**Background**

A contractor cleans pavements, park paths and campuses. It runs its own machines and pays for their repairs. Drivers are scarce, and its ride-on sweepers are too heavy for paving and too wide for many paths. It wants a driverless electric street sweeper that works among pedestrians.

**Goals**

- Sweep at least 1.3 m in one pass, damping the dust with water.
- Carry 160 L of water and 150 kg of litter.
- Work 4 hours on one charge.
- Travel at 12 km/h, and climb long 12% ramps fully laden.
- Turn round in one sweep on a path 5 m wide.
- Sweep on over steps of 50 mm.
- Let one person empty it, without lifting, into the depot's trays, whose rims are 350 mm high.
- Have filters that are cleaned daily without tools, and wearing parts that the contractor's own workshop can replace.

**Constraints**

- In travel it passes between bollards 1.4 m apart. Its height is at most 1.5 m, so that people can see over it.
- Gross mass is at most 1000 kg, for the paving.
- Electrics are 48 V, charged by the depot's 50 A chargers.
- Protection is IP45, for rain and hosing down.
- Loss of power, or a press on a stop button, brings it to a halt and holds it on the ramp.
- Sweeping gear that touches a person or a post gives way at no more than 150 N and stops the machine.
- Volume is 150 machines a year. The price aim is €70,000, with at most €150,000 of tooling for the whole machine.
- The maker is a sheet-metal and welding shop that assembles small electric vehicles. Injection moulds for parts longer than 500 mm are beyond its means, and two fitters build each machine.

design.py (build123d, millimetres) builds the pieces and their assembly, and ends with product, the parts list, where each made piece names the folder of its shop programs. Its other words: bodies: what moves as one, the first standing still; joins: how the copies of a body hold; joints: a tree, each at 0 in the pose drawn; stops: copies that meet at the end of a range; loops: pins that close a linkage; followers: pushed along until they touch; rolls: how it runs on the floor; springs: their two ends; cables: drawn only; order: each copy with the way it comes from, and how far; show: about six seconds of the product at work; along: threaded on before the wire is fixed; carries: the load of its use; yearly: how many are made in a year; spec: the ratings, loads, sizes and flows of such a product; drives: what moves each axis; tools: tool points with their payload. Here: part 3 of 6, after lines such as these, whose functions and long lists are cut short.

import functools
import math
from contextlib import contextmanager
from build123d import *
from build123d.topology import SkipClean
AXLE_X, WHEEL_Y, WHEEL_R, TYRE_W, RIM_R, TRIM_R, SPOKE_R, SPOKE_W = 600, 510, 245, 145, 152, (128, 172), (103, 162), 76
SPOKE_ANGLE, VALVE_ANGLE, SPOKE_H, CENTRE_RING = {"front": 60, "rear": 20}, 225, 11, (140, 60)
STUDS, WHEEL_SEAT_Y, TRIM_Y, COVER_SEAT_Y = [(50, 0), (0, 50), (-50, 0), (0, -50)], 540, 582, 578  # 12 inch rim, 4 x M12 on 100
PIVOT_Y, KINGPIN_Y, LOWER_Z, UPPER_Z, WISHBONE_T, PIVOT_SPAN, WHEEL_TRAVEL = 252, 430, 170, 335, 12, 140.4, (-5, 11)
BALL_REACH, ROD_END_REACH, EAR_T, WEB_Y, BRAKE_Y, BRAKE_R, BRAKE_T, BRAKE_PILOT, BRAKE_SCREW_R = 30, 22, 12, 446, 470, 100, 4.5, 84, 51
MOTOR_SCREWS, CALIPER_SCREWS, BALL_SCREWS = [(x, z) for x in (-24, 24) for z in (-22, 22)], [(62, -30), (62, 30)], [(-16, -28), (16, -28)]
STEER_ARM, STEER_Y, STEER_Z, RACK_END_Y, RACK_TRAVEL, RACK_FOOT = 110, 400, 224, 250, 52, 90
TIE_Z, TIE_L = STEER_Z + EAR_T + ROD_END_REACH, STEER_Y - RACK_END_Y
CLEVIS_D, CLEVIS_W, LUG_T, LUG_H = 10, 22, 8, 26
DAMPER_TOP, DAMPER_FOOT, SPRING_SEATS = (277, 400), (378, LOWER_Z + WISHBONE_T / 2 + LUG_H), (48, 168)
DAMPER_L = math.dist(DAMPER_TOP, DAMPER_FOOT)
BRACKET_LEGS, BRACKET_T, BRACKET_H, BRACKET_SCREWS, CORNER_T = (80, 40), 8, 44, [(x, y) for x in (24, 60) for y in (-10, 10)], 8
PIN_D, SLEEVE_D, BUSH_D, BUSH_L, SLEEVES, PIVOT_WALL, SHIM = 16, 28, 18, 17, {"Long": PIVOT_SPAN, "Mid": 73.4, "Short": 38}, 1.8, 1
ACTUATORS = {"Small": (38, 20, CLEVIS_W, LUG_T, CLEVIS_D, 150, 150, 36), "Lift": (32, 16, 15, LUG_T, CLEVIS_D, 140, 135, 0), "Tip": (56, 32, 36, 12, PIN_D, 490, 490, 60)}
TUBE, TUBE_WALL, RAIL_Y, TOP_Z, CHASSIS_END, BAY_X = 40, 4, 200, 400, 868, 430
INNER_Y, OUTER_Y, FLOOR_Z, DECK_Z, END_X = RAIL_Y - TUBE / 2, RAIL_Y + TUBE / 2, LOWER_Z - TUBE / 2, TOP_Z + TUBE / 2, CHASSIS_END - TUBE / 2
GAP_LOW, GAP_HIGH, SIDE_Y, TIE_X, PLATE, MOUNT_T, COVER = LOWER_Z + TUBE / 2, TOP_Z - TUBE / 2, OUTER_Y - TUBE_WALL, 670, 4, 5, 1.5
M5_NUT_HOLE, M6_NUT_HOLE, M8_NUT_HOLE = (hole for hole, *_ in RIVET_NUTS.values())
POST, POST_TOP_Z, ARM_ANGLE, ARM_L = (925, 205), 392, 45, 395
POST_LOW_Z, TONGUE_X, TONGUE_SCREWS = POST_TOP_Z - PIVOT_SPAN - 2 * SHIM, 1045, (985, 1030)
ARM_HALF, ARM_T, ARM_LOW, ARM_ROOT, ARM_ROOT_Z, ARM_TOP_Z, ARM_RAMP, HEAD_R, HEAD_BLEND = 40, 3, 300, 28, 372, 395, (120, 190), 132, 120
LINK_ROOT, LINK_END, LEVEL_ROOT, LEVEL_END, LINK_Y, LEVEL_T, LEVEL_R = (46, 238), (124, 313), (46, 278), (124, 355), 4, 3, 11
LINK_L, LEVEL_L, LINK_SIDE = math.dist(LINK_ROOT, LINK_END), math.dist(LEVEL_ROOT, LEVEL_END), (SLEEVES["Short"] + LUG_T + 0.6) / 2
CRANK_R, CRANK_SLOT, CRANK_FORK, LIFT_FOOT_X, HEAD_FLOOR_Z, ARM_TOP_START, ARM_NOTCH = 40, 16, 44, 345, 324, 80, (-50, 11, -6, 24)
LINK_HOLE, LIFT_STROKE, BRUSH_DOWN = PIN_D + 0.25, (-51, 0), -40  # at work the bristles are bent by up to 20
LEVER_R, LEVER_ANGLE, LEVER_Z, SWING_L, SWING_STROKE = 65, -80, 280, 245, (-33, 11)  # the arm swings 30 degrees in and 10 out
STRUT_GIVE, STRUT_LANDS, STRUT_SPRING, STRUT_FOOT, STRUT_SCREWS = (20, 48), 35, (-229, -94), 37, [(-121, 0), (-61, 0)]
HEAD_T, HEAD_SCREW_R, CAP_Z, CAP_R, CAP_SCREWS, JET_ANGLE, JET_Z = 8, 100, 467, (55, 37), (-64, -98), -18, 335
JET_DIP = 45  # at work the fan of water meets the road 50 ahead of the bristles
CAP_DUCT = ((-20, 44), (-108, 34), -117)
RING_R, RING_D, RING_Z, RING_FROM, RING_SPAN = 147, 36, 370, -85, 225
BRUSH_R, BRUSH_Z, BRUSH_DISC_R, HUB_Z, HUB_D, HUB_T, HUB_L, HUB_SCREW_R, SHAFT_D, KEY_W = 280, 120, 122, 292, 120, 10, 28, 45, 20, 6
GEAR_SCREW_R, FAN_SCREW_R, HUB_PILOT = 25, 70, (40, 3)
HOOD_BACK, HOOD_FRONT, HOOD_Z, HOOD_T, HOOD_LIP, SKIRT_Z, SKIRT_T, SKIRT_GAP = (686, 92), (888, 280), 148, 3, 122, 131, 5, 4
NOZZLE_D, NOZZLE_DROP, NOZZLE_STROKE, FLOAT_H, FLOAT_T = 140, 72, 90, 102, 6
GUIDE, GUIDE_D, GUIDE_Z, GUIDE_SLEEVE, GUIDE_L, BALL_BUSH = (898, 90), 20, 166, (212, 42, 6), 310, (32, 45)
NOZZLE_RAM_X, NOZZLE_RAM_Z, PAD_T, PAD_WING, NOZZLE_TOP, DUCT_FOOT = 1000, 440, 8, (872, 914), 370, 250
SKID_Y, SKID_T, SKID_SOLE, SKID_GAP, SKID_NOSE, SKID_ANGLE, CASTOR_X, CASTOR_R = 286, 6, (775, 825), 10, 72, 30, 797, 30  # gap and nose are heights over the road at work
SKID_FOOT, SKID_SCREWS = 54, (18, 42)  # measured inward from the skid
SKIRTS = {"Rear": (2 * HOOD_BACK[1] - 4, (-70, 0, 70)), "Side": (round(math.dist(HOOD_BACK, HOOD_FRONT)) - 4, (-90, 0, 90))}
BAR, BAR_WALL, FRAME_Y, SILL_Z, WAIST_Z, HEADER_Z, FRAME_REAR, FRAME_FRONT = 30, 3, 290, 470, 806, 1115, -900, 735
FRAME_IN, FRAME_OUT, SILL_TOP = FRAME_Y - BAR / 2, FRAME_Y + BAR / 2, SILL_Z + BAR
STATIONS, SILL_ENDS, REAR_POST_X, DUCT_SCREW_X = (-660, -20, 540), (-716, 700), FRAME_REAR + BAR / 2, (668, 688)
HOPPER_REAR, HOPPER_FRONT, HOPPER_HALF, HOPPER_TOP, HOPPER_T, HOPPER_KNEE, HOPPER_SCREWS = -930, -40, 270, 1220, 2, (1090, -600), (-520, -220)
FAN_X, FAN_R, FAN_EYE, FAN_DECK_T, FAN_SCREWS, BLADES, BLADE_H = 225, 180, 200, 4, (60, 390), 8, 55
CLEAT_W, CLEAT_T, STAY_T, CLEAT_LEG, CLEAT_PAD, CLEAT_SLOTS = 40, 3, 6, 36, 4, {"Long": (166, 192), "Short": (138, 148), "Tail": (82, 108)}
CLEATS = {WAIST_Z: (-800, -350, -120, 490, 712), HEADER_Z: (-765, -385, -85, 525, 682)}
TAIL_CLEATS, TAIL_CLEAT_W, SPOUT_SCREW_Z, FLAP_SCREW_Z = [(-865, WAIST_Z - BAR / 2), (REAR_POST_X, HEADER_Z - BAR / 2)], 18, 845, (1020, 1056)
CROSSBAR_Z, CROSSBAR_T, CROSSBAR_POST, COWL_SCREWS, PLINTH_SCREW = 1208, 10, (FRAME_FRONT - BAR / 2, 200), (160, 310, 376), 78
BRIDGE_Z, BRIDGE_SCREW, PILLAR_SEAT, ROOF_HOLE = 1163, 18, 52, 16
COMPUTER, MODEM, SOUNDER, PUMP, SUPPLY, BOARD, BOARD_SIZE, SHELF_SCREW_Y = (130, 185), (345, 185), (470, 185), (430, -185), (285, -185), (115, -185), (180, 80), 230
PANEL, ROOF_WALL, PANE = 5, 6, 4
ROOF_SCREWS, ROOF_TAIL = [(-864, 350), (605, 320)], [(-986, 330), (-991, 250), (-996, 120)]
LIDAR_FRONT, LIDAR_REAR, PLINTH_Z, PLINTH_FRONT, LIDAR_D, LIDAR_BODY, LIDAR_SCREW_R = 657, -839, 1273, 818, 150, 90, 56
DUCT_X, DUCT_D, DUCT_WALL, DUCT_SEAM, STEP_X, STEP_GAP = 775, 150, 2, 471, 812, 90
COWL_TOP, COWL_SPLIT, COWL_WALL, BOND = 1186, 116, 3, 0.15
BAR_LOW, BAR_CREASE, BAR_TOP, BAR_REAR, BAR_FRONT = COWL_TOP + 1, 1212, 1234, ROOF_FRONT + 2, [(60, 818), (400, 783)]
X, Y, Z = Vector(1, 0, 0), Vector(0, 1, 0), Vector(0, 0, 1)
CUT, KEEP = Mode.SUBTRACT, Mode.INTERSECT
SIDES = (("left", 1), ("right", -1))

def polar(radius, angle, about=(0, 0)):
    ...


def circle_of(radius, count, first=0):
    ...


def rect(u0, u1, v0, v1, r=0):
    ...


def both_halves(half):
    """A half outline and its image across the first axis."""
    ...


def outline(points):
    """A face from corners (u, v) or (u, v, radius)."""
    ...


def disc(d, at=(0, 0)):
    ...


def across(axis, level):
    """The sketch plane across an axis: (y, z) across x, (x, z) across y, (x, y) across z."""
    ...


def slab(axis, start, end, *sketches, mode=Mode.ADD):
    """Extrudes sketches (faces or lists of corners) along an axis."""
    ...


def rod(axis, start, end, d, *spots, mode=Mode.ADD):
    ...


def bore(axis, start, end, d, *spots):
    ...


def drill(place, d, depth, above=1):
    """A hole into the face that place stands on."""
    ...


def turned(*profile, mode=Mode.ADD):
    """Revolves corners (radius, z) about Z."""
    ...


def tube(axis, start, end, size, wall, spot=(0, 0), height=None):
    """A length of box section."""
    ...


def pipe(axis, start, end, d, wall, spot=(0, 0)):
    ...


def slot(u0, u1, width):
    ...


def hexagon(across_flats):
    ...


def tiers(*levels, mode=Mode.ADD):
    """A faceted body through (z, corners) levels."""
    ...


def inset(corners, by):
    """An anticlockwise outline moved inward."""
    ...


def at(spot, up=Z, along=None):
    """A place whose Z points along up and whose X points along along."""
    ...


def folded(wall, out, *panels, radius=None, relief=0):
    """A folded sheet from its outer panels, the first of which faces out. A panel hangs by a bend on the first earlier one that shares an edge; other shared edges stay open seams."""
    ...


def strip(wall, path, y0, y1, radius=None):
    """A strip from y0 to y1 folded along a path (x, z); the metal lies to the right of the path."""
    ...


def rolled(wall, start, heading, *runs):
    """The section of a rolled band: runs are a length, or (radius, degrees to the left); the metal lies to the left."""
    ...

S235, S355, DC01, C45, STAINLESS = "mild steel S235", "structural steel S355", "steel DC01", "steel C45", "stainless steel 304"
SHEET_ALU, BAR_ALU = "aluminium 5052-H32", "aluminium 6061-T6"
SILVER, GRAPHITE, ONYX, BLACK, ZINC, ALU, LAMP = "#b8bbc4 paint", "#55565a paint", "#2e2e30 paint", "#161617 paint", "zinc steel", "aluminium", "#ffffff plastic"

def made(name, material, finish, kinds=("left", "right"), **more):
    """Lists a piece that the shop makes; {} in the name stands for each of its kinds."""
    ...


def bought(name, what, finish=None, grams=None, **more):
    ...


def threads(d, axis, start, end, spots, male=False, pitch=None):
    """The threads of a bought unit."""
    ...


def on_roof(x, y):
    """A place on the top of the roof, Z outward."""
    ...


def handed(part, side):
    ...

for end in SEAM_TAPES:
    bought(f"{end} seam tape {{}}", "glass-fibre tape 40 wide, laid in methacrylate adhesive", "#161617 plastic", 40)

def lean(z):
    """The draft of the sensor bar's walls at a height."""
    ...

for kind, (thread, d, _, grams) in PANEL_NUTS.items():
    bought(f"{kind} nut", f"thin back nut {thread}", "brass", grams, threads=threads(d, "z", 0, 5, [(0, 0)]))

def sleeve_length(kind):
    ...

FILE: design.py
@bought("Bush", "flanged polymer bush 16 x 18 x 17", "#4a4a48 plastic", 2)
@bought("Flap bush", "flanged polymer bush 16 x 18 x 10", "#4a4a48 plastic", 1.2)
def make_bush(shaft=PIN_D, length=BUSH_L):  # it is sold 0.06 over its seat and is drawn as pressed in
    r = shaft / 2
    with BuildPart() as bush:
        turned((r + 0.04, 1 - length), (r + 1, 1 - length), (r + 1, 0), (r + 4, 0), (r + 4, 1), (r + 0.04, 1))
    return bush.part


# pin, fork width, groove, clip thickness
CLEVIS_PINS = {"Clevis": (CLEVIS_D, CLEVIS_W, 8, 1), "Float": (CLEVIS_D, CLEVIS_W + 2 * FLOAT_T + 1, 8, 1), "Level": (CLEVIS_D, ACTUATORS["Lift"][2], 8, 1),
               "Ram": (PIN_D, ACTUATORS["Tip"][2], 12, 1.3), "Link": (PIN_D, 2 * LINK_SIDE + LUG_T, 12, 1.3), "Arm": (PIN_D, 2 * ARM_HALF, 12, 1.3)}


@bought("Clevis pin", "grooved clevis pin 10 x 26", ZINC, 19)
@bought("Float pin", "grooved clevis pin 10 x 39", ZINC, 27)
@bought("Level pin", "grooved clevis pin 10 x 19", ZINC, 15)
@bought("Ram pin", "grooved clevis pin 16 x 41", ZINC, 70)
@bought("Link pin", "grooved clevis pin 16 x 61", ZINC, 104)
@bought("Arm pin", "grooved clevis pin 16 x 86", ZINC, 144)  # its head and clip lie on the arm's sides
def make_clevis_pin(kind):
    d, width, groove, clip = CLEVIS_PINS[kind]
    with BuildPart() as pin:
        rod("z", -width - 0.3 * d - clip, 0, d)
        chamfer(pin.edges().sort_by(Axis.Z)[0], 0.6)
        rod("z", 0, 3, d * 1.4)
        turned(*rect(groove / 2, d, -width - 0.2 - clip, -width - 0.1), mode=CUT)
    return pin.part


def fork(width, lug, pin, way, depth=None):
    """A fork about the origin whose pin lies along Y and whose root lies toward way along Z."""
    r, depth = 1.2 * pin, depth or 1.9 * pin
    slab("y", -width / 2, width / 2, [(-r, -way * r, r), (r, -way * r, r), (r, way * (depth + 0.7 * pin)), (-r, way * (depth + 0.7 * pin))])
    slab("y", -lug / 2 - 0.2, lug / 2 + 0.2, rect(-r, r, -depth, depth), mode=CUT)
    bore("y", -width, width, pin + 0.1)


SMALL_RAM = "screw actuator 24 V 3 A, 1500 N, stroke 90, self-locking, end switches, potentiometer, CAN drive, IP66"
LIFT_RAM = "in-line screw actuator 24 V 2 A, 1500 N, stroke 55, self-locking, end switches, potentiometer, CAN drive, IP66"
TIP_RAM = "screw actuator 24 V 12 A, 6000 N, stroke 370, self-locking, socket for a hand crank, end switches, Hall sensor, CAN drive, IP66"


@bought("Small actuator", SMALL_RAM, "#505257 paint", 950)
@bought("Lift actuator", LIFT_RAM, "#505257 paint", 600)
@bought("Tip actuator", TIP_RAM, "#505257 paint", 5200)
def make_actuator(kind):
    d, rod_d, width, lug, pin, length, _, motor = ACTUATORS[kind]
    with BuildPart() as case:
        fork(width, lug, pin, 1)
        rod("z", 2.6 * pin, length, d)
        if motor:
            aside = (d + motor) / 2 - 1
            slab("z", 2.6 * pin, 2.6 * pin + motor / 2, rect(-motor / 2 + 2, motor / 2 - 2, 0, aside))
            rod("z", 2.6 * pin, 2.6 * pin + motor * 2.3, motor, (0, aside))
        if kind == "Tip":
            slab("z", 2.6 * pin + motor * 2.3 - 12, 2.6 * pin + motor * 2.3, Pos(16, aside) * outline(hexagon(8)), mode=CUT)
        bore("z", 2.6 * pin + 4, length, rod_d + 0.1)
    return case.part

@bought("Small actuator rod", SMALL_RAM, "stainless steel", 250)
@bought("Lift actuator rod", LIFT_RAM, "stainless steel", 150)
@bought("Tip actuator rod", TIP_RAM, "stainless steel", 1800)
def make_actuator_rod(kind):
    _, rod_d, width, lug, pin, _, length, _ = ACTUATORS[kind]
    depth = CRANK_FORK if kind == "Lift" else 1.9 * pin
    with BuildPart() as ram:
        fork(width, lug, pin, -1, depth)
        rod("z", -length, -depth - 0.7 * pin, rod_d)
    return ram.part


# The swing actuator stands on this strut: 110 N on the head turn the arm aside, and the switch stops the machine. Pushed back, the head goes 210 and lands with its guard ring on the tyre,
# while the actuator bears 1000 N at most. Wherever the lidars see something standing within a metre of its path the machine sweeps at 3 km/h, from which it stops in 143.
STRUT = "double-acting spring strut, 20 in and 48 out, with trip switch; ground spring of 5 wire, 14 N/mm, free length 171"
COLLAR_D, COLLAR_T = 32, 5


@bought("Breakaway strut", STRUT, "#505257 paint", 780, threads=threads(8, "z", -STRUT_FOOT, 15 - STRUT_FOOT, STRUT_SCREWS))
def make_breakaway_strut():
    back, front = STRUT_SPRING
    start, end = back - COLLAR_T - STRUT_GIVE[0], front + COLLAR_T + STRUT_GIVE[1]
    with BuildPart() as case:
        rod("x", start - 3, end + 8, 46)
        slab("z", -STRUT_FOOT, -12, rect(STRUT_SCREWS[0][0] - 14, STRUT_SCREWS[1][0] + 14, -14, 14, 4))
        bore("x", back, front, 39)
        bore("x", start, end, COLLAR_D + 0.2)
        bore("x", front, 0, PIN_D + 0.1)
        bore("z", -STRUT_FOOT, 15 - STRUT_FOOT, 8, *STRUT_SCREWS)
    return case.part


@bought("Breakaway rod", STRUT, "stainless steel", 430)
def make_breakaway_rod():
    back, front = STRUT_SPRING
    with BuildPart() as ram:
        rod("x", back, -13, PIN_D)
        for x in (back - COLLAR_T, front):
            rod("x", x, x + COLLAR_T, COLLAR_D)
        slab("z", -LUG_T / 2, LUG_T / 2, both_halves([(-13, 7), (-6, 12, 8), (13, 12, 11)]))
        bore("z", -LUG_T, LUG_T, CLEVIS_D + 0.1)
    return ram.part


@bought("Breakaway spring", STRUT, "steel", 250, material="spring steel")
def make_breakaway_spring():
    with BuildPart() as spring:
        pipe("z", 0, STRUT_SPRING[1] - STRUT_SPRING[0], COLLAR_D + 5, 5)
    return spring.part


# ---------------------------------------------------------------- pieces: suspension and steering
@made("Pivot bracket", S355, BLACK)
def make_pivot_bracket():
    foot, upright = BRACKET_LEGS
    with BuildPart() as bracket:
        slab("y", -BRACKET_H / 2, BRACKET_H / 2, [(0, 0), (foot, 0), (foot, BRACKET_T), (BRACKET_T, BRACKET_T), (BRACKET_T, upright), (0, upright)])
        bore("x", 0, BRACKET_T, 12.2, (0, PIVOT_Y - OUTER_Y - CORNER_T))
        bore("z", 0, BRACKET_T, 8.5, *BRACKET_SCREWS)
    return bracket.part


@made("Wishbone", S355, BLACK)
def make_wishbone():
    root, half = PIVOT_Y + SLEEVE_D / 2 - KINGPIN_Y, sleeve_length("Long") / 2 - 5
    side = [(42, -66, 34), (42, root), (half, root), (half, -80, 60), (27, -14, 30), (27, 27, 26)]
    with BuildPart() as wishbone:
        slab("z", -WISHBONE_T / 2, WISHBONE_T / 2, side + [(-x, *rest) for x, *rest in reversed(side)])
        bore("z", -WISHBONE_T, WISHBONE_T, 34.4)
        bore("z", -WISHBONE_T, WISHBONE_T, 8, *BALL_SCREWS)
    return wishbone.part


BALL_JOINT, ROD_END = "bolt-on ball joint, 22 ball, M12 stud, sealed", "tie rod end, 20 ball, M12 stud and socket, sealed"
INNER_ROD_END = "tie rod end, 20 ball, M12 stud, M12 left-hand socket, sealed"


def ball_socket(radius):
    Sphere(radius + 0.05, mode=CUT)
    turned((0, 0), (radius * 0.5, 0), (radius * 1.25, radius * 1.1), (0, radius * 1.1), mode=CUT)


@bought("Ball joint", BALL_JOINT, ZINC, 170)
def make_ball_joint():
    with BuildPart() as housing:
        rod("z", -16, 9, 34)
        slab("z", -WISHBONE_T / 2 - 6, -WISHBONE_T / 2, [(-21, 21, 20), (-27, -38, 9), (27, -38, 9), (21, 21, 20)])
        bore("z", -16, 0, 9, *BALL_SCREWS)
        ball_socket(11)
    return housing.part


@bought("Ball stud", BALL_JOINT, "steel", 80, threads=threads(12, "z", BALL_REACH + EAR_T - 2, BALL_REACH + EAR_T + 17, [(0, 0)], male=True))
@bought("Rod end stud", ROD_END, "steel", 65, threads=threads(12, "z", ROD_END_REACH + EAR_T - 2, ROD_END_REACH + EAR_T + 17, [(0, 0)], male=True))
@bought("Inner rod end stud", INNER_ROD_END, "steel", 65, threads=threads(12, "z", ROD_END_REACH + EAR_T - 2, ROD_END_REACH + EAR_T + 17, [(0, 0)], male=True))
def make_ball_stud(radius, reach):
    with BuildPart() as stud:
        Sphere(radius)
        turned((0, 0), (5.5, 0), (5.5, reach - 7), (10, reach - 4), (10, reach), (6, reach), (6, reach + EAR_T + 17), (0, reach + EAR_T + 17))
    return stud.part


@bought("Rod end", ROD_END, ZINC, 110, threads=threads(12, "x", 42, 17, [(0, 0)]))
@bought("Inner rod end", INNER_ROD_END, ZINC, 110, threads=threads(12, "x", 42, 17, [(0, 0)]))
def make_rod_end():
    with BuildPart() as housing:
        rod("z", -13, 9, 30)
        rod("x", 0, 42, 17.5)
        bore("x", 17, 42, 12)
        ball_socket(10)
    return housing.part


TIE_ROD_L, TIE_THREAD = TIE_L - 46, 30
TIE_ROD_END = [(0, 0), (5, 0), (6, 1), (6, TIE_THREAD), (4.7, TIE_THREAD + 1), (4.7, TIE_THREAD + 4), (8, TIE_THREAD + 4)]


@made("Tie rod", C45, ZINC)
def make_tie_rod():  # the thread at its origin is left-handed, so that a bar in the cross hole sets the toe
    with BuildPart() as link:
        turned(*TIE_ROD_END, *((r, TIE_ROD_L - z) for r, z in reversed(TIE_ROD_END)))
        bore("y", -8, 8, 5.5, (0, TIE_ROD_L / 2))
    return link.part


@made("Knuckle web", S355, BLACK)
def make_knuckle_web():
    with BuildPart() as web:
        slab("y", -EAR_T / 2, EAR_T / 2, [(-42, -52, 6), (78, -52, 14), (78, 46, 14), (42, 67, 6), (-42, 67, 6), (-80, 4, 8), (-80, -34, 8)])
        bore("y", -EAR_T, EAR_T, 11, *MOTOR_SCREWS)
        bore("y", -EAR_T, EAR_T, 9, *CALIPER_SCREWS)
        bore("y", -EAR_T, EAR_T, 26)
    return web.part


@made("Knuckle ear", S355, BLACK)
def make_knuckle_ear():
    with BuildPart() as ear:
        slab("z", -EAR_T / 2, EAR_T / 2, [(-34, WEB_Y - KINGPIN_Y), (-18, -21, 18), (18, -21, 18), (34, WEB_Y - KINGPIN_Y)])
        bore("z", -EAR_T, EAR_T, 12.1)
    return ear.part


@made("Steering arm", S355, BLACK)
def make_steering_arm():
    root, (x, y) = WEB_Y - KINGPIN_Y, (-STEER_ARM, STEER_Y - KINGPIN_Y)
    with BuildPart() as arm:
        slab("z", -EAR_T / 2, EAR_T / 2, [(-76, root), (x - 19, y + 8, 16), (x - 12, y - 22, 16), (x + 16, y - 16, 20), (-42, -6, 8), (-42, root)])
        bore("z", -EAR_T, EAR_T, 12.1, (x, y))
    return arm.part


# The drawn height is the empty machine's. Laden, a rear wheel rises 11 of its 34, and meets the bump stop at 1.9 g.
COIL_OVER, DAMPER_CASE = "coil-over damper with bump stop, 222 between eyes of 18 bore, spring of 11 wire, 160 N/mm, free length 132", 138


def damper_eye():
    """It takes two bushes, which bear 7 MPa under the laden machine and 12 at the bump stop."""
    half = sleeve_length("Short") / 2
    rod("y", -half, half, SLEEVE_D)
    bore("y", -half, half, BUSH_D)


@bought("Damper", COIL_OVER, "#202022 paint", 700)
def make_damper():
    with BuildPart() as damper:
        turned((0, 0), (11, 0), (11, 20), (18, 26), (18, DAMPER_CASE), (0, DAMPER_CASE))
        damper_eye()
        rod("z", SPRING_SEATS[0] - 5, SPRING_SEATS[0], 66)
        bore("z", 71, DAMPER_CASE, 14.1)
    return damper.part


@bought("Damper rod", COIL_OVER, "chrome", 350)
def make_damper_rod():
    seat = SPRING_SEATS[1] - DAMPER_L
    with BuildPart() as ram:
        turned((0, 96 - DAMPER_L), (7, 96 - DAMPER_L), (7, -28), (11, -24), (11, 0), (0, 0))
        damper_eye()
        rod("z", seat, seat + 5, 66)
    return ram.part


@bought("Road spring", COIL_OVER, "#202022 paint", 950, material="spring steel")
def make_road_spring():
    length, wire, mean = SPRING_SEATS[1] - SPRING_SEATS[0], 11, 55
    helix = Edge.make_helix((length - wire) / 5.5, length - wire, mean / 2, center=(0, 0, wire / 2))
    with BuildPart() as spring:
        sweep(Plane(helix @ 0, z_dir=helix % 0) * disc(wire), helix, is_frenet=True)
    return spring.part


RACK = "electric steering rack 48 V 400 W, 2500 N, travel 104, angle sensor, CAN, IP67"
RACK_X = AXLE_X - STEER_ARM


@bought("Rack", RACK, "#2a2a2c paint", 5500, threads=threads(8, "z", GAP_LOW, GAP_LOW + 18, [(BAY_X - RACK_X, y) for y in (-RACK_FOOT, RACK_FOOT)]))
def make_rack():
    z, foot = STEER_Z + EAR_T / 2, BAY_X - RACK_X
    with BuildPart() as rack:
        rod("y", -168, 168, 48, (0, z))
        for y in (-RACK_FOOT, RACK_FOOT):
            slab("y", y - 14, y + 14, [(foot - 16, GAP_LOW), (0, GAP_LOW), (0, z), (foot + 16, GAP_LOW + 22), (foot - 16, GAP_LOW + 22)])
            bore("z", GAP_LOW, GAP_LOW + 18, 8, (foot, y))
        rod("y", -70, 70, 64, (foot + 6, z + 14))
        slab("y", 20, 70, [(foot, z - 17), (0, z - 20), (0, z + 24), (foot, z + 45)])
        bore("y", -170, 170, 24.1, (0, z))
    return rack.part


@bought("Rack bar", RACK, "steel", 1800)
def make_rack_bar():
    with BuildPart() as bar:
        rod("y", 16 - RACK_END_Y, RACK_END_Y - 16, 24, (0, STEER_Z + EAR_T / 2))
        for side in (1, -1):
            slab("z", STEER_Z, STEER_Z + EAR_T, Pos(0, side * RACK_END_Y) * outline(rect(-13, 13, -18, 18, 8)))
            bore("z", STEER_Z, STEER_Z + EAR_T, 12.1, (0, side * RACK_END_Y))
    return bar.part


# ---------------------------------------------------------------- pieces: wheel; Z is outward and 0 on the machine's middle
# At 900 kg the four hold 15% for good, and 20% for some minutes.
HUB_MOTOR = "brushless hub motor 48 V 1500 W, 90 N m, 200 N m peak, Hall sensors, thermistor, double-row bearing, IP67"
MOUNT_Y = WEB_Y + EAR_T


@bought("Hub motor stator", HUB_MOTOR, "steel", 7200, threads=threads(10, "z", MOUNT_Y, MOUNT_Y + 18, MOTOR_SCREWS))
def make_stator():
    with BuildPart() as stator:
        turned((8, MOUNT_Y), (40, MOUNT_Y), (40, 490), (128, 490), (128, 529), (30, 529), (30, 536), (0, 536), (0, 480), (8, 480))
        bore("z", MOUNT_Y, MOUNT_Y + 18, 10, *MOTOR_SCREWS)
    return stator.part


@bought("Hub motor rotor", HUB_MOTOR, "#2a2a2c paint", 5600, threads=[*threads(12, "z", WHEEL_SEAT_Y + 2, WHEEL_SEAT_Y + 22, STUDS, male=True, pitch=1.5),
        *threads(6, "z", BRAKE_Y + BRAKE_T, BRAKE_Y + 16, circle_of(BRAKE_SCREW_R, 4, 45)), *threads(8, "z", COVER_SEAT_Y, COVER_SEAT_Y - 18, [(0, 0)])])
def make_rotor():
    with BuildPart() as rotor:
        turned((40.05, BRAKE_Y), (BRAKE_PILOT / 2 - 0.1, BRAKE_Y), (BRAKE_PILOT / 2 - 0.1, BRAKE_Y + BRAKE_T), (60, BRAKE_Y + BRAKE_T), (60, 485), (140, 485, 5),
               (140, WHEEL_SEAT_Y - 4, 5), (70, WHEEL_SEAT_Y - 4), (70, WHEEL_SEAT_Y), (30, WHEEL_SEAT_Y),
               (30, WHEEL_SEAT_Y + 10), (18, COVER_SEAT_Y), (0, COVER_SEAT_Y), (0, 536.1), (30.05, 536.1), (30.05, 530), (129, 530), (129, 489.9), (40.05, 489.9))
        rod("z", WHEEL_SEAT_Y, WHEEL_SEAT_Y + 22, 12, *STUDS)
        bore("z", BRAKE_Y + BRAKE_T, BRAKE_Y + 16, 6, *circle_of(BRAKE_SCREW_R, 4, 45))
        bore("z", COVER_SEAT_Y - 18, COVER_SEAT_Y, 8)
    return rotor.part


@made("Brake disc", "stainless steel 420", "stainless steel")
def make_brake_disc(stock=0):  # hardened, and ground on both faces and in its bore
    with BuildPart() as brake:
        pipe("z", -stock, BRAKE_T + stock, 2 * BRAKE_R, BRAKE_R - BRAKE_PILOT / 2 + stock)
        bore("z", -stock, BRAKE_T + stock, 6.4, *circle_of(BRAKE_SCREW_R, 4, 45))
        bore("z", -stock, BRAKE_T + stock, 14, *circle_of(69, 12))
    return brake.part


@bought("Caliper", "spring-applied brake caliper, released by 24 V 2 A, 320 N m", "#8a8c90 paint", 950, threads=threads(8, "z", MOUNT_Y, MOUNT_Y + 10, CALIPER_SCREWS))
def make_caliper():
    with BuildPart() as caliper:
        slab("z", MOUNT_Y, BRAKE_Y - 0.4, [(56, -39, 5), (112, -39, 12), (119, 0, 60), (112, 39, 12), (56, 39, 5), (56, 22, 3), (68, 14, 4), (68, -14, 4), (56, -22, 3)])
        slab("z", BRAKE_Y - 0.4, BRAKE_Y + 12, rect(82, 116, -26, 26, 8))
        bore("z", BRAKE_Y - 0.4, BRAKE_Y + BRAKE_T + 0.4, 2 * BRAKE_R + 5)
        rod("z", MOUNT_Y - 50, MOUNT_Y, 40, (99, 0))
        bore("z", MOUNT_Y, MOUNT_Y + 10, 8, *CALIPER_SCREWS)
    return caliper.part


WHEEL, WHEEL_CONE = "12 inch steel wheel with 60 degree nut seats and smooth 490 x 145 tyre", [(6.5, 2), (10, 8)]


@bought("Rim", WHEEL, "#1c1c1e paint", 4800)
def make_rim():
    inner, outer = WHEEL_Y - TYRE_W / 2 + 8, WHEEL_Y + TYRE_W / 2 - 8
    with BuildPart() as rim:
        turned((RIM_R - 5, inner - 3), (RIM_R + 14, inner - 3), (RIM_R + 14, inner), (RIM_R, inner), (RIM_R, outer), (RIM_R + 14, outer), (RIM_R + 14, outer + 3), (RIM_R - 5, outer + 3),
               (RIM_R - 5, WHEEL_SEAT_Y + 18), (80, WHEEL_SEAT_Y + 5), (30.1, WHEEL_SEAT_Y + 5), (30.1, WHEEL_SEAT_Y), (80, WHEEL_SEAT_Y), (RIM_R - 5, WHEEL_SEAT_Y + 13))
        rod("z", WHEEL_SEAT_Y, WHEEL_SEAT_Y + WHEEL_CONE[1][1], 28, *STUDS)
        bore("z", WHEEL_SEAT_Y, outer, 2 * WHEEL_CONE[0][0], *STUDS)
        for stud in STUDS:
            loft([Plane.XY.offset(WHEEL_SEAT_Y + z) * disc(2 * r, stud) for r, z in WHEEL_CONE], mode=CUT)
        bore("z", WHEEL_SEAT_Y, outer, 36, *circle_of(118, 12))
        rod("z", WHEEL_SEAT_Y + 14, TRIM_Y + 4, 7, polar(TRIM_R[0] + 7, VALVE_ANGLE))
    return rim.part


@bought("Wheel nut", "wheel nut M12 x 1.5 with 60 degree cone", ZINC, 22, threads=threads(12, "z", 2, 19, [(0, 0)], pitch=1.5))
def make_wheel_nut():
    with BuildPart() as nut:
        slab("z", 9, 19, hexagon(19))
        turned((0, 2), *WHEEL_CONE, (10, 9), (0, 9))
        bore("z", 2, 19, 12)
    return nut.part


@bought("Tyre", WHEEL, "#232325 rubber", 6500, material="rubber")
def make_tyre():
    half = TYRE_W / 2
    side = [(RIM_R, half - 8), (RIM_R + 14.5, half - 8), (RIM_R + 22, half - 5, 6), (RIM_R + 30, half, 12), (WHEEL_R, half, 17)]
    with BuildPart() as tyre:
        turned(*((r, WHEEL_Y + s * z, *rest) for s in (1, -1) for r, z, *rest in side[::s]))
    return tyre.part


@made("Trim ring", "ABS", "#c9cacd paint")
def make_trim_ring():
    inner, outer = TRIM_R
    with BuildPart() as ring:
        turned((inner, -3), (outer, -3), (outer - 0.5, -1.5), (outer - 7, 0), (inner + 4, 0), (inner + 0.3, -1.5))
        slab("z", -4, 0, Rot(0, 0, VALVE_ANGLE) * slot(inner - 5, inner + 8, 11), mode=CUT)
    return ring.part


def spoke_outline(less=0):
    (hub, tip), half = SPOKE_R, SPOKE_W / 2
    spoke = [(math.sqrt(hub ** 2 - half ** 2), -half), (tip - 3, 4 - half), (tip, 0), (tip - 3, half - 4), (math.sqrt(hub ** 2 - half ** 2), half), polar(hub + 9, 45)]
    corners = inset([tuple(Vector(*p).rotate(Axis.Z, 90 * k))[:2] for k in range(4) for p in spoke], less)
    return [(*p, r) for p, r in zip(corners, [4 + less, 6 - less, 160, 6 - less, 4 + less, hub - 30] * 4)]


def spoke_body(less):
    """The cover's form, less a wall."""
    with BuildPart() as body:
        tiers((0, spoke_outline(less)), (SPOKE_H, spoke_outline(less + 1.5)))
        turned((0, 0), (180, 0), (180, 3.5 - less), (SPOKE_R[0] - 14, SPOKE_H - less), (0, SPOKE_H - less), mode=KEEP)
    return body.part


WELL_R, SPOKE_WALL, FLUTE, HUB_GROOVE = 22, 3, (108, 170, 10), (72, 84, 0.6)


def spoke_flutes():
    """A shallow flute that deepens toward the tip of each spoke."""
    start, end, half = FLUTE
    with BuildPart() as flutes:
        for k in range(4):
            tiers(*((z, [tuple(Vector(u, v).rotate(Axis.Z, 90 * k))[:2] for u, v, _ in rect(start - 5, end + 5, -w, w)]) for z, w in ((0, half - 2), (SPOKE_H, half + 2))))
        turned((start, SPOKE_H - 1.2), (end, 3), (end, SPOKE_H), (start, SPOKE_H), mode=KEEP)
    return flutes.part


@made("Spoke cover", "ABS", "#343436 plastic")
def make_spoke_cover():
    seat = COVER_SEAT_Y - TRIM_Y
    with BuildPart() as cover:
        add(spoke_body(0))
        add(spoke_body(SPOKE_WALL), mode=CUT)
        turned((0, seat), (WELL_R + 2.5, seat), (WELL_R + 3.2, SPOKE_H - 1), (0, SPOKE_H - 1))
        turned((0, seat + SPOKE_WALL), (WELL_R - 0.3, seat + SPOKE_WALL), (WELL_R, SPOKE_H), (0, SPOKE_H), mode=CUT)
        bore("z", seat, SPOKE_H, 8.6)
        add(spoke_flutes(), mode=CUT)
        inner, outer, depth = HUB_GROOVE
        turned((inner, SPOKE_H), (inner + 2, SPOKE_H - depth), (outer - 4, SPOKE_H - depth), (outer, SPOKE_H), mode=CUT)
    return cover.part


@made("Centre ring", SHEET_ALU, "#c9cacd paint")
def make_centre_ring():
    with BuildPart() as ring:
        pipe("z", 0, 3, CENTRE_RING[0], (CENTRE_RING[0] - CENTRE_RING[1]) / 2)
    return ring.part


@bought("Hub plug", "ribbed push-in cover plug for a 44 hole", "#343436 plastic", 9, material="LDPE")
def make_hub_plug():  # its ribs stand 0.5 over the hole and are drawn as pressed flat
    with BuildPart() as plug:
        turned((WELL_R - 1.7, -5), (WELL_R - 0.12, -5), (WELL_R, 0), (CENTRE_RING[1] / 2 - 0.3, 0), (CENTRE_RING[1] / 2 - 0.8, 2.5), (0, 2.5), (0, 0.5), (WELL_R - 1.7, 0.5))
    return plug.part


# ---------------------------------------------------------------- pieces: brush arm; X runs from the swing post to the brush
@made("Yoke plate", S355, BLACK)
def make_yoke_plate():
    (x, z), root, clear, notch = LINK_ROOT, SLEEVE_D / 2, 25, LUG_T / 2 + 0.5
    back = [(root, 350), (root, LEVER_Z + notch), (clear, LEVER_Z + notch), (clear, LEVER_Z - notch), (root, LEVER_Z - notch), (root, POST_LOW_Z + 8), (clear, POST_LOW_Z + 4)]
    with BuildPart() as yoke:
        slab("y", -LUG_T / 2, LUG_T / 2, [*back, (clear, z - 21, 20), (x + 21, z - 21, 20), (x + 21, LEVEL_ROOT[1] + 8, 20), (root + 8, 350)])
        bore("y", -LUG_T, LUG_T, SLEEVE_D + 0.3, LINK_ROOT)
        bore("y", -LUG_T, LUG_T, CLEVIS_D + 0.1, LEVEL_ROOT)
    return yoke.part


@made("Lift {}", S355, BLACK, ("link", "crank"))
def make_link_plate(kind):
    """The actuator's pin bears on the near end of the crank's slot, so that the brush rides up over the road by 40."""
    crank = [(LINK_L + CRANK_SLOT + 14, CRANK_R + 11, 10), (LINK_L - 11, CRANK_R + 11, 10), (LINK_L - 22, 19, 10)]
    with BuildPart() as plate:
        slab("y", -LUG_T / 2, LUG_T / 2, [(-16, -16, 15), (LINK_L + 20, -20, 19), *(crank if kind == "crank" else [(LINK_L + 20, 20, 19)]), (-16, 16, 15)])
        bore("y", -LUG_T, LUG_T, LINK_HOLE)
        bore("y", -LUG_T, LUG_T, SLEEVE_D + 0.3, (LINK_L, 0))
        if kind == "crank":
            slab("y", -LUG_T, LUG_T, Pos(LINK_L, CRANK_R) * slot(0.15, CRANK_SLOT, CLEVIS_D + 0.4), mode=CUT)
    return plate.part


@made("Level bar", S355, BLACK)
def make_level_bar():
    with BuildPart() as bar:
        slab("y", -LEVEL_T / 2, LEVEL_T / 2, slot(0, LEVEL_L, 2 * LEVEL_R))
        bore("y", -LEVEL_T, LEVEL_T, CLEVIS_D + 0.1, (0, 0), (LEVEL_L, 0))
    return bar.part


@made("Swing lever", S355, BLACK)
def make_swing_lever():  # its neck is hollowed for the actuator's fork
    with BuildPart() as lever:
        slab("z", -LUG_T / 2, LUG_T / 2, [(-22, -22, 21), (14, -22, 12), (LEVER_R - 22, 1, 8), (LEVER_R - 6, -12, 10), (LEVER_R + 12, -12, 11), (LEVER_R + 12, 16, 14), (16, 22, 12), (-22, 22, 21)])
        bore("z", -LUG_T, LUG_T, SLEEVE_D + 0.3)
        bore("z", -LUG_T, LUG_T, CLEVIS_D + 0.1, (LEVER_R, 0))
    return lever.part


def band_runs():
    """The arm's wall in plan: a leg, a hollow blend, the head, a blend and a leg, with a short flat between bends."""
    flat, span = 4, HEAD_R + HEAD_BLEND
    turn = math.degrees(math.acos((ARM_HALF + HEAD_BLEND) / math.hypot(span, flat)) - math.atan2(flat, span))
    leg = ARM_L - ARM_ROOT - math.sqrt(span ** 2 + flat ** 2 - (ARM_HALF + HEAD_BLEND) ** 2)
    return leg, (HEAD_BLEND, -turn), flat, (HEAD_R, 180 + 2 * turn), flat, (HEAD_BLEND, -turn), leg


def arm_top(drop=0):
    """The arm's top line, lowered by drop."""
    shift = drop * math.tan(math.atan2(ARM_TOP_Z - ARM_ROOT_Z, ARM_RAMP[1] - ARM_RAMP[0]) / 2)
    return [(ARM_ROOT, ARM_ROOT_Z - drop), (ARM_RAMP[0] + shift, ARM_ROOT_Z - drop), (ARM_RAMP[1] + shift, ARM_TOP_Z - drop), (ARM_L + HEAD_R + 5, ARM_TOP_Z - drop)]


def on_head(angle, z):
    """A place on the head's wall, Z outward and Y up."""
    return at((*polar(HEAD_R, angle, (ARM_L, 0)), z), polar(1, angle), polar(1, angle + 90))


@made("Arm band {}", S235, ONYX)
def make_arm_band(side):
    root, foot, crest, end = arm_top(ARM_T)
    with BuildPart() as band:
        slab("z", ARM_LOW, ARM_TOP_Z, rolled(ARM_T, (ARM_ROOT, -ARM_HALF), 0, *band_runs()))
        slab("y", -HEAD_R - 5, HEAD_R + 5, [(ARM_ROOT, ARM_LOW, 8), (end[0], ARM_LOW), end, (*crest, 4.5), (*foot, 7.5), root], mode=KEEP)
        bore("y", -ARM_HALF, ARM_HALF, PIN_D + 0.1, LINK_END)
        drill(on_head(side * JET_ANGLE, JET_Z), 8.5, ARM_T + 1)
    return band.part


HEAD_SCREWS = [(ARM_L + x, y) for x, y in circle_of(HEAD_SCREW_R, 6, 30)]


@made("Arm top", S235, ONYX)
def make_arm_top():
    leg, (_, turn), *_ = band_runs()
    half, radius, blend = ARM_HALF - 1, HEAD_R - 1, HEAD_BLEND + 1
    start, centre = (ARM_ROOT + leg, half), (ARM_ROOT + leg, half + blend)
    end, head = polar(blend, -90 - turn, centre), polar(radius, 90 - turn, (ARM_L, 0))
    side = [Edge.make_line((ARM_ROOT, half), start), Edge.make_three_point_arc(start, polar(blend, -90 - turn / 2, centre), end), Edge.make_line(end, head)]
    ends = [Edge.make_three_point_arc(head, (ARM_L + radius, 0), (head[0], -head[1])), Edge.make_line((ARM_ROOT, half), (ARM_ROOT, -half))]
    plan = Face(Wire.combine([*side, *(edge.mirror(Plane.XZ) for edge in side), *ends])[0])
    with BuildPart() as top:
        strip(ARM_T, arm_top(), -HEAD_R - 5, HEAD_R + 5)
        slab("z", ARM_LOW, ARM_TOP_Z, plan, mode=KEEP)
        slab("z", ARM_TOP_Z - ARM_T, ARM_TOP_Z, disc(150, (ARM_L, 0)), slot(ARM_L + CAP_SCREWS[1], ARM_L, 26), mode=CUT)
        slab("z", ARM_LOW, ARM_TOP_Z, rect(0, ARM_TOP_START, -HEAD_R, HEAD_R), mode=CUT)  # the links pass here, under the front cover
        ramp = at((ARM_RAMP[0], 0, ARM_ROOT_Z), (ARM_ROOT_Z - ARM_TOP_Z, 0, ARM_RAMP[1] - ARM_RAMP[0]), X)
        extrude(ramp * outline(rect(*ARM_NOTCH, 4)), amount=30, both=True, mode=CUT)
        bore("z", ARM_TOP_Z - ARM_T, ARM_TOP_Z, M5_NUT_HOLE, *HEAD_SCREWS)
    return top.part


@made("Head floor", S235, ONYX)
def make_head_floor():
    with BuildPart() as floor:
        pipe("z", 0, PLATE, 2 * (HEAD_R - ARM_T) - 0.4, HEAD_R - ARM_T - 0.2 - 18.1)
        bore("z", 0, PLATE, 5.5, *circle_of(GEAR_SCREW_R, 4, 45))
        bore("z", 0, PLATE, 50, *circle_of(90, 4, 45))
    return floor.part


@made("Level lug", S235, ONYX)
def make_level_lug():
    (x, z), (_, foot, crest, _) = LEVEL_END, arm_top(ARM_T)
    ramp = lambda u: (u, foot[1] + (crest[1] - foot[1]) * (u - foot[0]) / (crest[0] - foot[0]))
    with BuildPart() as lug:
        slab("y", -LUG_T / 2, LUG_T / 2, [(x - 12, z - 12, 11), (x + 16, z - 12, 11), ramp(x + 50), ramp(ARM_RAMP[0] + ARM_NOTCH[1]), (x - 12, z + 12, 10)])
        bore("y", -LUG_T, LUG_T, CLEVIS_D + 0.1, LEVEL_END)
    return lug.part


HEAD_PLATE_R, HEAD_CHAMFER, HEAD_WELL, HEAD_BORE, HEAD_PORT = HEAD_R - 8, 4, (9.5, 5.2), 66, 18


@made("Head plate", BAR_ALU, "#3c3c40 anodised aluminium")
def make_head_plate():
    with BuildPart() as plate:
        rod("z", 0, HEAD_T, 2 * HEAD_PLATE_R)
        chamfer(plate.edges().sort_by(Axis.Z)[-1], HEAD_CHAMFER)
        bore("z", 0, HEAD_T, 5.5, *circle_of(HEAD_SCREW_R, 6, 30))
        bore("z", HEAD_T - HEAD_WELL[1], HEAD_T, HEAD_WELL[0], *circle_of(HEAD_SCREW_R, 6, 30))
        bore("z", 0, HEAD_T, HEAD_BORE)
        bore("z", 0, HEAD_T, HEAD_PORT, (sum(CAP_SCREWS) / 2, 0))
        bore("z", 0, HEAD_T, 5.5, *((x, 0) for x in CAP_SCREWS))
    return plate.part


def cap_form(less=0):
    """The cone over the motor and the duct over its lead, less a wall."""
    height, (foot, top), (root, crest, end) = CAP_Z - ARM_TOP_Z - HEAD_T, CAP_R, CAP_DUCT
    with BuildPart() as form:
        slab("y", -30, 30, inset([(root[0], -10), root, crest, (end - 2.5, -10)], less))
        loft([across("x", x) * outline([(less - half, 0), (half - less, 0), (half - less - 7, 49), (less - half + 7, 49)]) for x, half in ((root[0], 26), (end - 3, 17))], ruled=True, mode=KEEP)
        turned((0, 0), (foot - less, 0), (top - less, height - less, 4 - less), (0, height - less))
    return form.part


@made("Head cap", "ASA", "#58595d paint")
def make_head_cap():
    with BuildPart() as cap:
        add(cap_form())
        add(cap_form(2.5), mode=CUT)
        for x, rise in zip(CAP_SCREWS, (37.7, 33.8)):
            for levels, mode in ((((0, 8.4), (rise, 9.2)), Mode.ADD), (((0, 3.9), (rise - 1.5, 3.2)), CUT)):
                loft([Plane.XY.offset(z) * disc(d, (x, 0)) for z, d in levels], mode=mode)
    return cap.part


@made("Guard ring", "foam", "#2c2c2e rubber")
def make_guard_ring():
    with BuildPart() as ring:
        revolve(Plane.XZ * disc(RING_D, (RING_R, 0)), Axis.Z, RING_SPAN)
        bore("z", -RING_D, RING_D, 2 * HEAD_R)
    return ring.part


@made("Jet holder", "PA12", "#3a3a3d paint")
def make_jet_holder():
    side = lambda less: [(-22 + less, -36), (22 - less, -36), (12 - less, 16 - less, 11 - less), (less - 12, 16 - less, 11 - less)]
    with BuildPart() as holder:
        slab("z", -4, 26, side(0))
        slab("x", -30, 30, [(-40, 26), (20, 10), (20, 30), (-40, 30)], mode=CUT)
        slab("z", 6, 30, Pos(0, -1) * outline(side(3.5)), mode=CUT)
        bore("y", -40, 20, 2 * HEAD_R, (0, -HEAD_R))
        bore("z", -4, 6, 8.4)
    return holder.part


@bought("Jet", "80 degree flat-fan water jet, 0.5 L/min, in a ball swivel that its cap nut clamps, M8 shank with hose barb", "#202022 plastic", 14, threads=threads(8, "z", 0, -15, [(0, 0)], male=True))
def make_jet():
    ball = Pos(0, 0, 9)
    tip = ball * Rot(JET_DIP, 0, 0)
    with BuildPart() as jet:
        slab("z", 0, 7, hexagon(11))
        turned((0, -23), (2.8, -23), (2.8, -15), (4, -15), (4, 0), (0, 0))
        with Locations(ball):
            Sphere(4.5)
        extrude(tip * disc(6), amount=10)
        bore("z", -23, 9.5, 2.5)
        drill(tip * Pos(0, 0, 10), 1.2, 10)
    return jet.part


BRUSH_DRIVE, FAN_DRIVE = "brushless planetary gear motor 48 V 250 W, 25:1, 18 N m, Hall sensors, IP67", "brushless motor 48 V 1500 W, 3600 rpm, 4 N m, with drive and CAN, IP65"


@bought("Brush motor", BRUSH_DRIVE, "#505257 paint", 1900, threads=threads(5, "z", 0, 12, circle_of(GEAR_SCREW_R, 4, 45)))
def make_brush_motor():
    with BuildPart() as motor:
        turned((12.55, -3), (18, -3), (18, 0), (31, 0), (31, 62), (29, 64), (29, 130, 4), (0, 130), (0, 30.1), (15.05, 30.1), (15.05, 3.9), (12.55, 3.9))
        bore("z", 0, 12, 5, *circle_of(GEAR_SCREW_R, 4, 45))
    return motor.part


@bought("Fan motor", FAN_DRIVE, "#505257 paint", 8200, threads=threads(8, "z", 0, 16, circle_of(FAN_SCREW_R, 4, 45)))
def make_fan_motor():
    with BuildPart() as motor:
        turned((12.55, -3), (18, -3), (18, 0), (84, 0), (84, 20), (72, 20), (72, 120, 8), (0, 120), (0, 30.1), (15.05, 30.1), (15.05, 3.9), (12.55, 3.9))
        slab("z", 24, 108, *(Rot(0, 0, 20 * k) * outline(rect(70, 82, -1.5, 1.5)) for k in range(18)))
        bore("z", 0, 16, 8, *circle_of(FAN_SCREW_R, 4, 45))
    return motor.part


SHOULDER = HEAD_FLOOR_Z + PLATE - HUB_Z - HUB_L
SHAFT_THREAD = threads(8, "z", 1 - SHOULDER - HUB_L, -SHOULDER - 9, [(0, 0)])


@bought("Brush shaft", BRUSH_DRIVE, "steel", 250, threads=SHAFT_THREAD)
@bought("Fan shaft", FAN_DRIVE, "steel", 250, threads=SHAFT_THREAD)
def make_motor_shaft():
    end = 1 - SHOULDER - HUB_L
    with BuildPart() as shaft:
        turned((0, end), (SHAFT_D / 2 - 0.6, end), (SHAFT_D / 2 - 0.02, end + 0.6), (SHAFT_D / 2 - 0.02, -SHOULDER), (12.5, -SHOULDER), (12.5, 4), (15, 4), (15, 30), (0, 30))
        slab("z", end + 2, -SHOULDER - 3, rect(8, SHAFT_D / 2 + 2.5, 0.03 - KEY_W / 2, KEY_W / 2 - 0.03))  # DIN 6885 key 6 x 6
        bore("z", end, -SHOULDER - 9, 8)
    return shaft.part


HUB_SPIGOT = [(HUB_PILOT[0] / 2 - 0.5, -HUB_PILOT[1]), (HUB_PILOT[0] / 2 - 0.01, 0.5 - HUB_PILOT[1]), (HUB_PILOT[0] / 2 - 0.01, 0)]
HUB_PROFILE = [(HUB_D / 2, 0), (HUB_D / 2, HUB_T), (20, HUB_T), (20, HUB_L - 1), (19, HUB_L)]
HUB_SCREWS, KEY_TO = circle_of(HUB_SCREW_R, 4, 45), SHAFT_D / 2 + 2.8


@made("Drive hub", BAR_ALU, ALU)
def make_drive_hub():
    with BuildPart() as hub:
        turned((SHAFT_D / 2, -HUB_PILOT[1]), *HUB_SPIGOT, *HUB_PROFILE, (SHAFT_D / 2 + 0.5, HUB_L), (SHAFT_D / 2, HUB_L - 0.5))
        slab("z", -HUB_PILOT[1], HUB_L, rect(0, KEY_TO, -KEY_W / 2, KEY_W / 2), mode=CUT)
        bore("z", 0, HUB_T, 8, *HUB_SCREWS)
    return hub.part


END_WASHER = (28, 5)


@made("Shaft washer", S355, ZINC)
def make_shaft_washer():
    d, thick = END_WASHER
    with BuildPart() as washer:
        rod("z", 0, thick, d)
        bore("z", 0, thick, 8.4)
    return washer.part

@bought("Brush", "side brush 560, polypropylene bristles on a 244 disc", "#1d1d1f plastic", 2600, material="PP")
def make_brush():
    drop, disc_t, pilot = HUB_Z - BRUSH_Z, 22, HUB_PILOT[0] / 2 + 0.2
    tuft = lambda root, tip, count: Solid.extrude(Plane.XZ.offset(-2.2 * root / count) * outline([(root, 2 - disc_t), (tip, -drop), (tip - 1.5, -drop), (root - 6, 2 - disc_t)]), (0, -4.4 * root / count, 0))
    with BuildPart() as brush:
        turned((pilot, 0), (BRUSH_DISC_R, 0, 3), (BRUSH_DISC_R + 2, -disc_t), (70, -disc_t), (66, -12), (pilot, -12))
        bore("z", -disc_t, 0, 9, *HUB_SCREWS)
        rows = ((BRUSH_DISC_R - 3, BRUSH_R, 96), (BRUSH_DISC_R - 20, BRUSH_R - 45, 64))
        with SkipClean():
            add([row.rotate(Axis.Z, 360 * k / ring[2]) for ring in rows for row in [tuft(*ring)] for k in range(ring[2])], clean=False)
    return brush.part


# ---------------------------------------------------------------- pieces: suction nozzle
# At work its front is open by 550 x 73, wider than the lane between the brushes. Its skirts lead the litter in at 43 degrees to the tube, at whose rim the air has 17 m/s, and 20 inside.
@made("Nozzle hood", S235, BLACK)
def make_nozzle_hood():
    """Its walls end 50 over the road; the skirts close the rest, and fold back over a bump."""
    wall = lambda a, b: [(*a, HOOD_Z), (*b, HOOD_Z), (*b, HOOD_LIP), (*a, HOOD_LIP)]
    top = both_halves([HOOD_BACK, HOOD_FRONT])
    with BuildPart() as hood:
        folded(HOOD_T, Z, [(*p, HOOD_Z) for p in top], wall(top[0], top[-1]), wall(*top[:2]), wall(*top[-2:]), relief=2)
        bore("z", HOOD_Z - HOOD_T, HOOD_Z, NOZZLE_D - 2 * DUCT_WALL, (DUCT_X, 0))
        for kind, place in skirt_places():
            for u in SKIRTS[kind][1]:
                drill(place * Pos(u, 0, 0), 5.5, HOOD_T + 1)
    return hood.part


def skirt_places():
    """Each skirt's kind and the middle of its row of screws, Z outward and Y up."""
    (x0, y0), (x1, y1) = HOOD_BACK, HOOD_FRONT
    walls = [("Rear", (x0, 0), -X), *(("Side", ((x0 + x1) / 2, side * (y0 + y1) / 2), Vector(y0 - y1, side * (x1 - x0))) for _, side in SIDES)]
    return [(kind, at((*spot, SKIRT_Z), out, Z.cross(out))) for kind, spot, out in walls]


@made("Nozzle tube", STAINLESS, BLACK)
def make_nozzle_tube():
    with BuildPart() as throat:
        pipe("z", HOOD_Z, NOZZLE_TOP, NOZZLE_D, DUCT_WALL)
    return throat.part


@made("Nozzle pad", S235, BLACK)
def make_nozzle_pad():
    (x, y), (back, front), clear = GUIDE, PAD_WING, INNER_Y - 10
    end = SKID_Y - SKID_T  # room for the weld under the skid's foot
    wing = [(back, clear, 10), (back, end), (front, end), (front + 8, y, 20)]
    with BuildPart() as pad:
        slab("z", 0, PAD_T, both_halves([(DUCT_X + 15, clear, 8), *wing, (NOZZLE_RAM_X + 24, 24, 8)]))
        bore("z", 0, PAD_T, NOZZLE_D + 0.2, (DUCT_X, 0))
        bore("z", 0, PAD_T, 10.5, (x, y), (x, -y))
        bore("z", 0, PAD_T, 6, *((sum(PAD_WING) / 2, side * (SKID_Y - v)) for v in SKID_SCREWS for side in (1, -1)))
    return pad.part


CASTOR_AXLE = (CASTOR_X, NOZZLE_DROP + CASTOR_R)


@made("Nozzle skid", S355, BLACK)
def make_nozzle_skid():
    """Its ramp lifts the nozzle over a step of 70 before hood or castor meets it; a step under one skid alone puts 750 N on a ball bush."""
    (heel, toe), sole, nose, top = SKID_SOLE, NOZZLE_DROP + SKID_GAP, NOZZLE_DROP + SKID_NOSE, HOOD_Z + PAD_T + SKID_T
    tip = toe + (nose - sole) / math.tan(math.radians(SKID_ANGLE))
    with BuildPart() as skid:
        slab("y", -SKID_T / 2, SKID_T / 2, [(heel, sole, 15), (toe, sole, 30), (tip, nose, 5), (tip, top, 3), (heel + 20, top, 10), (heel - 24, sole + 32, 10)])
        bore("y", -SKID_T, SKID_T, 8.2, CASTOR_AXLE)
    return skid.part


@made("Skid foot", S355, BLACK)
def make_skid_foot():
    """Welded to the skid and screwed on the pad, it lets a worn skid come off."""
    half = (PAD_WING[1] - PAD_WING[0]) / 2
    with BuildPart() as foot:
        slab("z", 0, SKID_T, rect(-half, half, -SKID_FOOT, 0))
        bore("z", 0, SKID_T, 6.6, *((0, -v) for v in SKID_SCREWS))
    return foot.part


@made("Float lug", S235, BLACK)
def make_float_lug():
    """The nozzle hangs on the upper end of the slot: at full stroke it follows the road 18 down and 72 up."""
    with BuildPart() as lug:
        slab("y", -FLOAT_T / 2, FLOAT_T / 2, [(-16, 0), (16, 0), (14, FLOAT_H + 13, 12), (-14, FLOAT_H + 13, 12)])
        slab("y", -FLOAT_T, FLOAT_T, Rot(0, 0, 90) * slot(11, FLOAT_H - 0.15, CLEVIS_D + 0.4), mode=CUT)
    return lug.part


@made("Guide rod", "hardened shaft steel", "chrome")
def make_guide_rod():
    with BuildPart() as guide:
        rod("z", 0, GUIDE_L, GUIDE_D)
        chamfer(guide.edges().filter_by(GeomType.CIRCLE), 1)
        bore("z", 0, 24, 10)
    return guide.part


@made("{} skirt", "rubber EPDM", "black rubber", SKIRTS)
def make_skirt(kind):
    length, holes = SKIRTS[kind]
    with BuildPart() as skirt:
        slab("z", 0, SKIRT_T, rect(-length / 2, length / 2, NOZZLE_DROP + 2 - SKIRT_Z, 12, 3))
        bore("z", 0, SKIRT_T, 8.2, *((u, 0) for u in holes))
    return skirt.part


@bought("Skirt spacer", "steel spacer 8 x 4 for M5", ZINC, 1)
def make_skirt_spacer():
    with BuildPart() as spacer:
        pipe("z", 0, SKIRT_GAP, 8, 1.35)
    return spacer.part


@made("{} skirt strip", S235, BLACK, SKIRTS)
def make_skirt_strip(kind):
    length, holes = SKIRTS[kind]
    with BuildPart() as clamp:
        slab("z", 0, HOOD_T, rect(-length / 2, length / 2, HOOD_LIP - SKIRT_Z, 11, 3))
        bore("z", 0, HOOD_T, 5.5, *((u, 0) for u in holes))
    return clamp.part


CASTOR = "stud castor 60 x 14, polyurethane on sealed bearings, M8 stud, 60 kg"


@bought("Castor stud", CASTOR, ZINC, 40, threads=threads(8, "z", SKID_T - 1, SKID_T + 11, [(0, 0)], male=True))
def make_castor_stud():
    with BuildPart() as stud:
        turned((0, -20), (9, -20), (9, -17.1), (6, -17.1), (6, -2.9), (9, -2.9), (9, 0), (4, 0), (4, SKID_T + 11), (0, SKID_T + 11))
        slab("z", -20, -16, hexagon(5), mode=CUT)
    return stud.part


@bought("Castor wheel", CASTOR, "#77787c plastic", 50)
def make_castor_wheel():
    with BuildPart() as wheel:
        turned((6.05, -17), (CASTOR_R, -17, 3), (CASTOR_R, -3, 3), (6.05, -3))
    return wheel.part


# ---------------------------------------------------------------- pieces: body frame, welded from 30 x 30 x 3 tube
BRIDGE_SCREWS = (LIDAR_REAR - BRIDGE_SCREW, LIDAR_REAR + BRIDGE_SCREW)
POST_Z, POST_L = WAIST_Z, HEADER_Z - BAR - WAIST_Z
TAIL_POST_NUTS, HEADER_NUTS = [SPOUT_SCREW_Z, *FLAP_SCREW_Z], [*CLEATS[HEADER_Z], *HOPPER_SCREWS, *FAN_SCREWS, *BRIDGE_SCREWS]
NEAR, FAR, BOTH = (0, BAR), (-BAR, 0), (-BAR, BAR)
# start, end, then holes: (axis, size, walls, places along the bar)
BARS = {"Sill": (*SILL_ENDS, ("z", M6_NUT_HOLE, NEAR, DUCT_SCREW_X)),
        "Bearer": (BAR / 2 - RAIL_Y, RAIL_Y - BAR / 2),
        "Bearer stub": (0, FRAME_OUT - RAIL_Y - BAR / 2),
        "Lower post": (0, WAIST_Z - BAR - SILL_TOP),
        "Upper post": (0, POST_L),
        "Tail post": (0, POST_L, ("z", M6_NUT_HOLE, NEAR, [z - POST_Z for z in TAIL_POST_NUTS])),
        "Waist rail": (FRAME_REAR, FRAME_FRONT, ("z", M6_NUT_HOLE, NEAR, CLEATS[WAIST_Z]), ("y", M6_NUT_HOLE, BOTH, [TAIL_CLEATS[0][0]])),
        "Header rail": (FRAME_REAR, FRAME_FRONT, ("z", M6_NUT_HOLE, NEAR, HEADER_NUTS), ("y", M6_NUT_HOLE, BOTH, [TAIL_CLEATS[1][0]]), ("z", 13, BOTH, CLEATS[WAIST_Z])),
        "Cross bar": (-FRAME_IN, FRAME_IN),
        "Tank stop": (-FRAME_OUT, FRAME_OUT),
        "Shelf bar": (-FRAME_IN, FRAME_IN, ("z", M6_NUT_HOLE, NEAR, (-SHELF_SCREW_Y, SHELF_SCREW_Y))),
        "Brow bar": (-FRAME_IN, FRAME_IN, *(("z", d, walls, (-CROSSBAR_POST[1], CROSSBAR_POST[1])) for d, walls in ((8.5, NEAR), (20, FAR))))}


@made("{}", S235, BLACK, BARS)
def make_bar(kind):
    start, end, *rows = BARS[kind]
    with BuildPart() as bar:
        tube("x", start, end, BAR, BAR_WALL)
        for axis, d, walls, places in rows:
            bore(axis, *walls, d, *((x, 0) for x in places))
    return bar.part


@made("{} cleat", S235, BLACK, CLEAT_SLOTS)
def make_cleat(kind):
    near, far = CLEAT_SLOTS[kind]
    half = (TAIL_CLEAT_W if kind == "Tail" else CLEAT_W) / 2
    with BuildPart() as cleat:
        strip(CLEAT_T, [(-far - 8, CLEAT_T), (0, CLEAT_T), (0, CLEAT_T - CLEAT_LEG)], -half, half)
        slab("z", 0, CLEAT_T, slot(-far, -near, 6.6), mode=CUT)
    return cleat.part


@made("Cleat pad", "rubber CR", "black rubber")
def make_cleat_pad():
    """Bonded between cleat and panel, it shears by the 2 mm that the panel grows each way."""
    with BuildPart() as pad:
        slab("x", 0, CLEAT_PAD, rect(-CLEAT_W / 2, CLEAT_W / 2, CLEAT_T - CLEAT_LEG, -9, 2))
    return pad.part


ROOF_STAYS = dict(zip(("Rear", "Front"), zip(ROOF_SCREWS, (FRAME_OUT, FRAME_IN - STAY_T))))


@made("{}", S235, BLACK, [f"{end} roof stay {side}" for end in ROOF_STAYS for side, _ in SIDES])
def make_roof_stay(end, side):
    (x, y), wall = ROOF_STAYS[end]
    seat = Plane(on_roof(x, y) * Pos(0, 0, -ROOF_WALL - 0.1))
    under = lambda u, v: (u, v, seat.origin.Z - ((u - seat.origin.X) * seat.z_dir.X + (v - seat.origin.Y) * seat.z_dir.Y) / seat.z_dir.Z)
    a, b = seat.origin.X - 13, seat.origin.X + 13
    with BuildPart() as stay:
        folded(STAY_T, -Y, [(a, wall, HEADER_Z - 24), (b, wall, HEADER_Z - 24), under(b, wall), under(a, wall)], [under(a, wall), under(b, wall), under(b, y + 12), under(a, y + 12)])
        drill(seat.location, 6, STAY_T + 1)
    return handed(stay.part, side)


CROSSBAR_REAR, CROSSBAR_FRONT = (x + way * (COWL_WALL + lean(CROSSBAR_Z + CROSSBAR_T)) for x, way in ((BAR_REAR, 1), (PLINTH_FRONT, -1)))
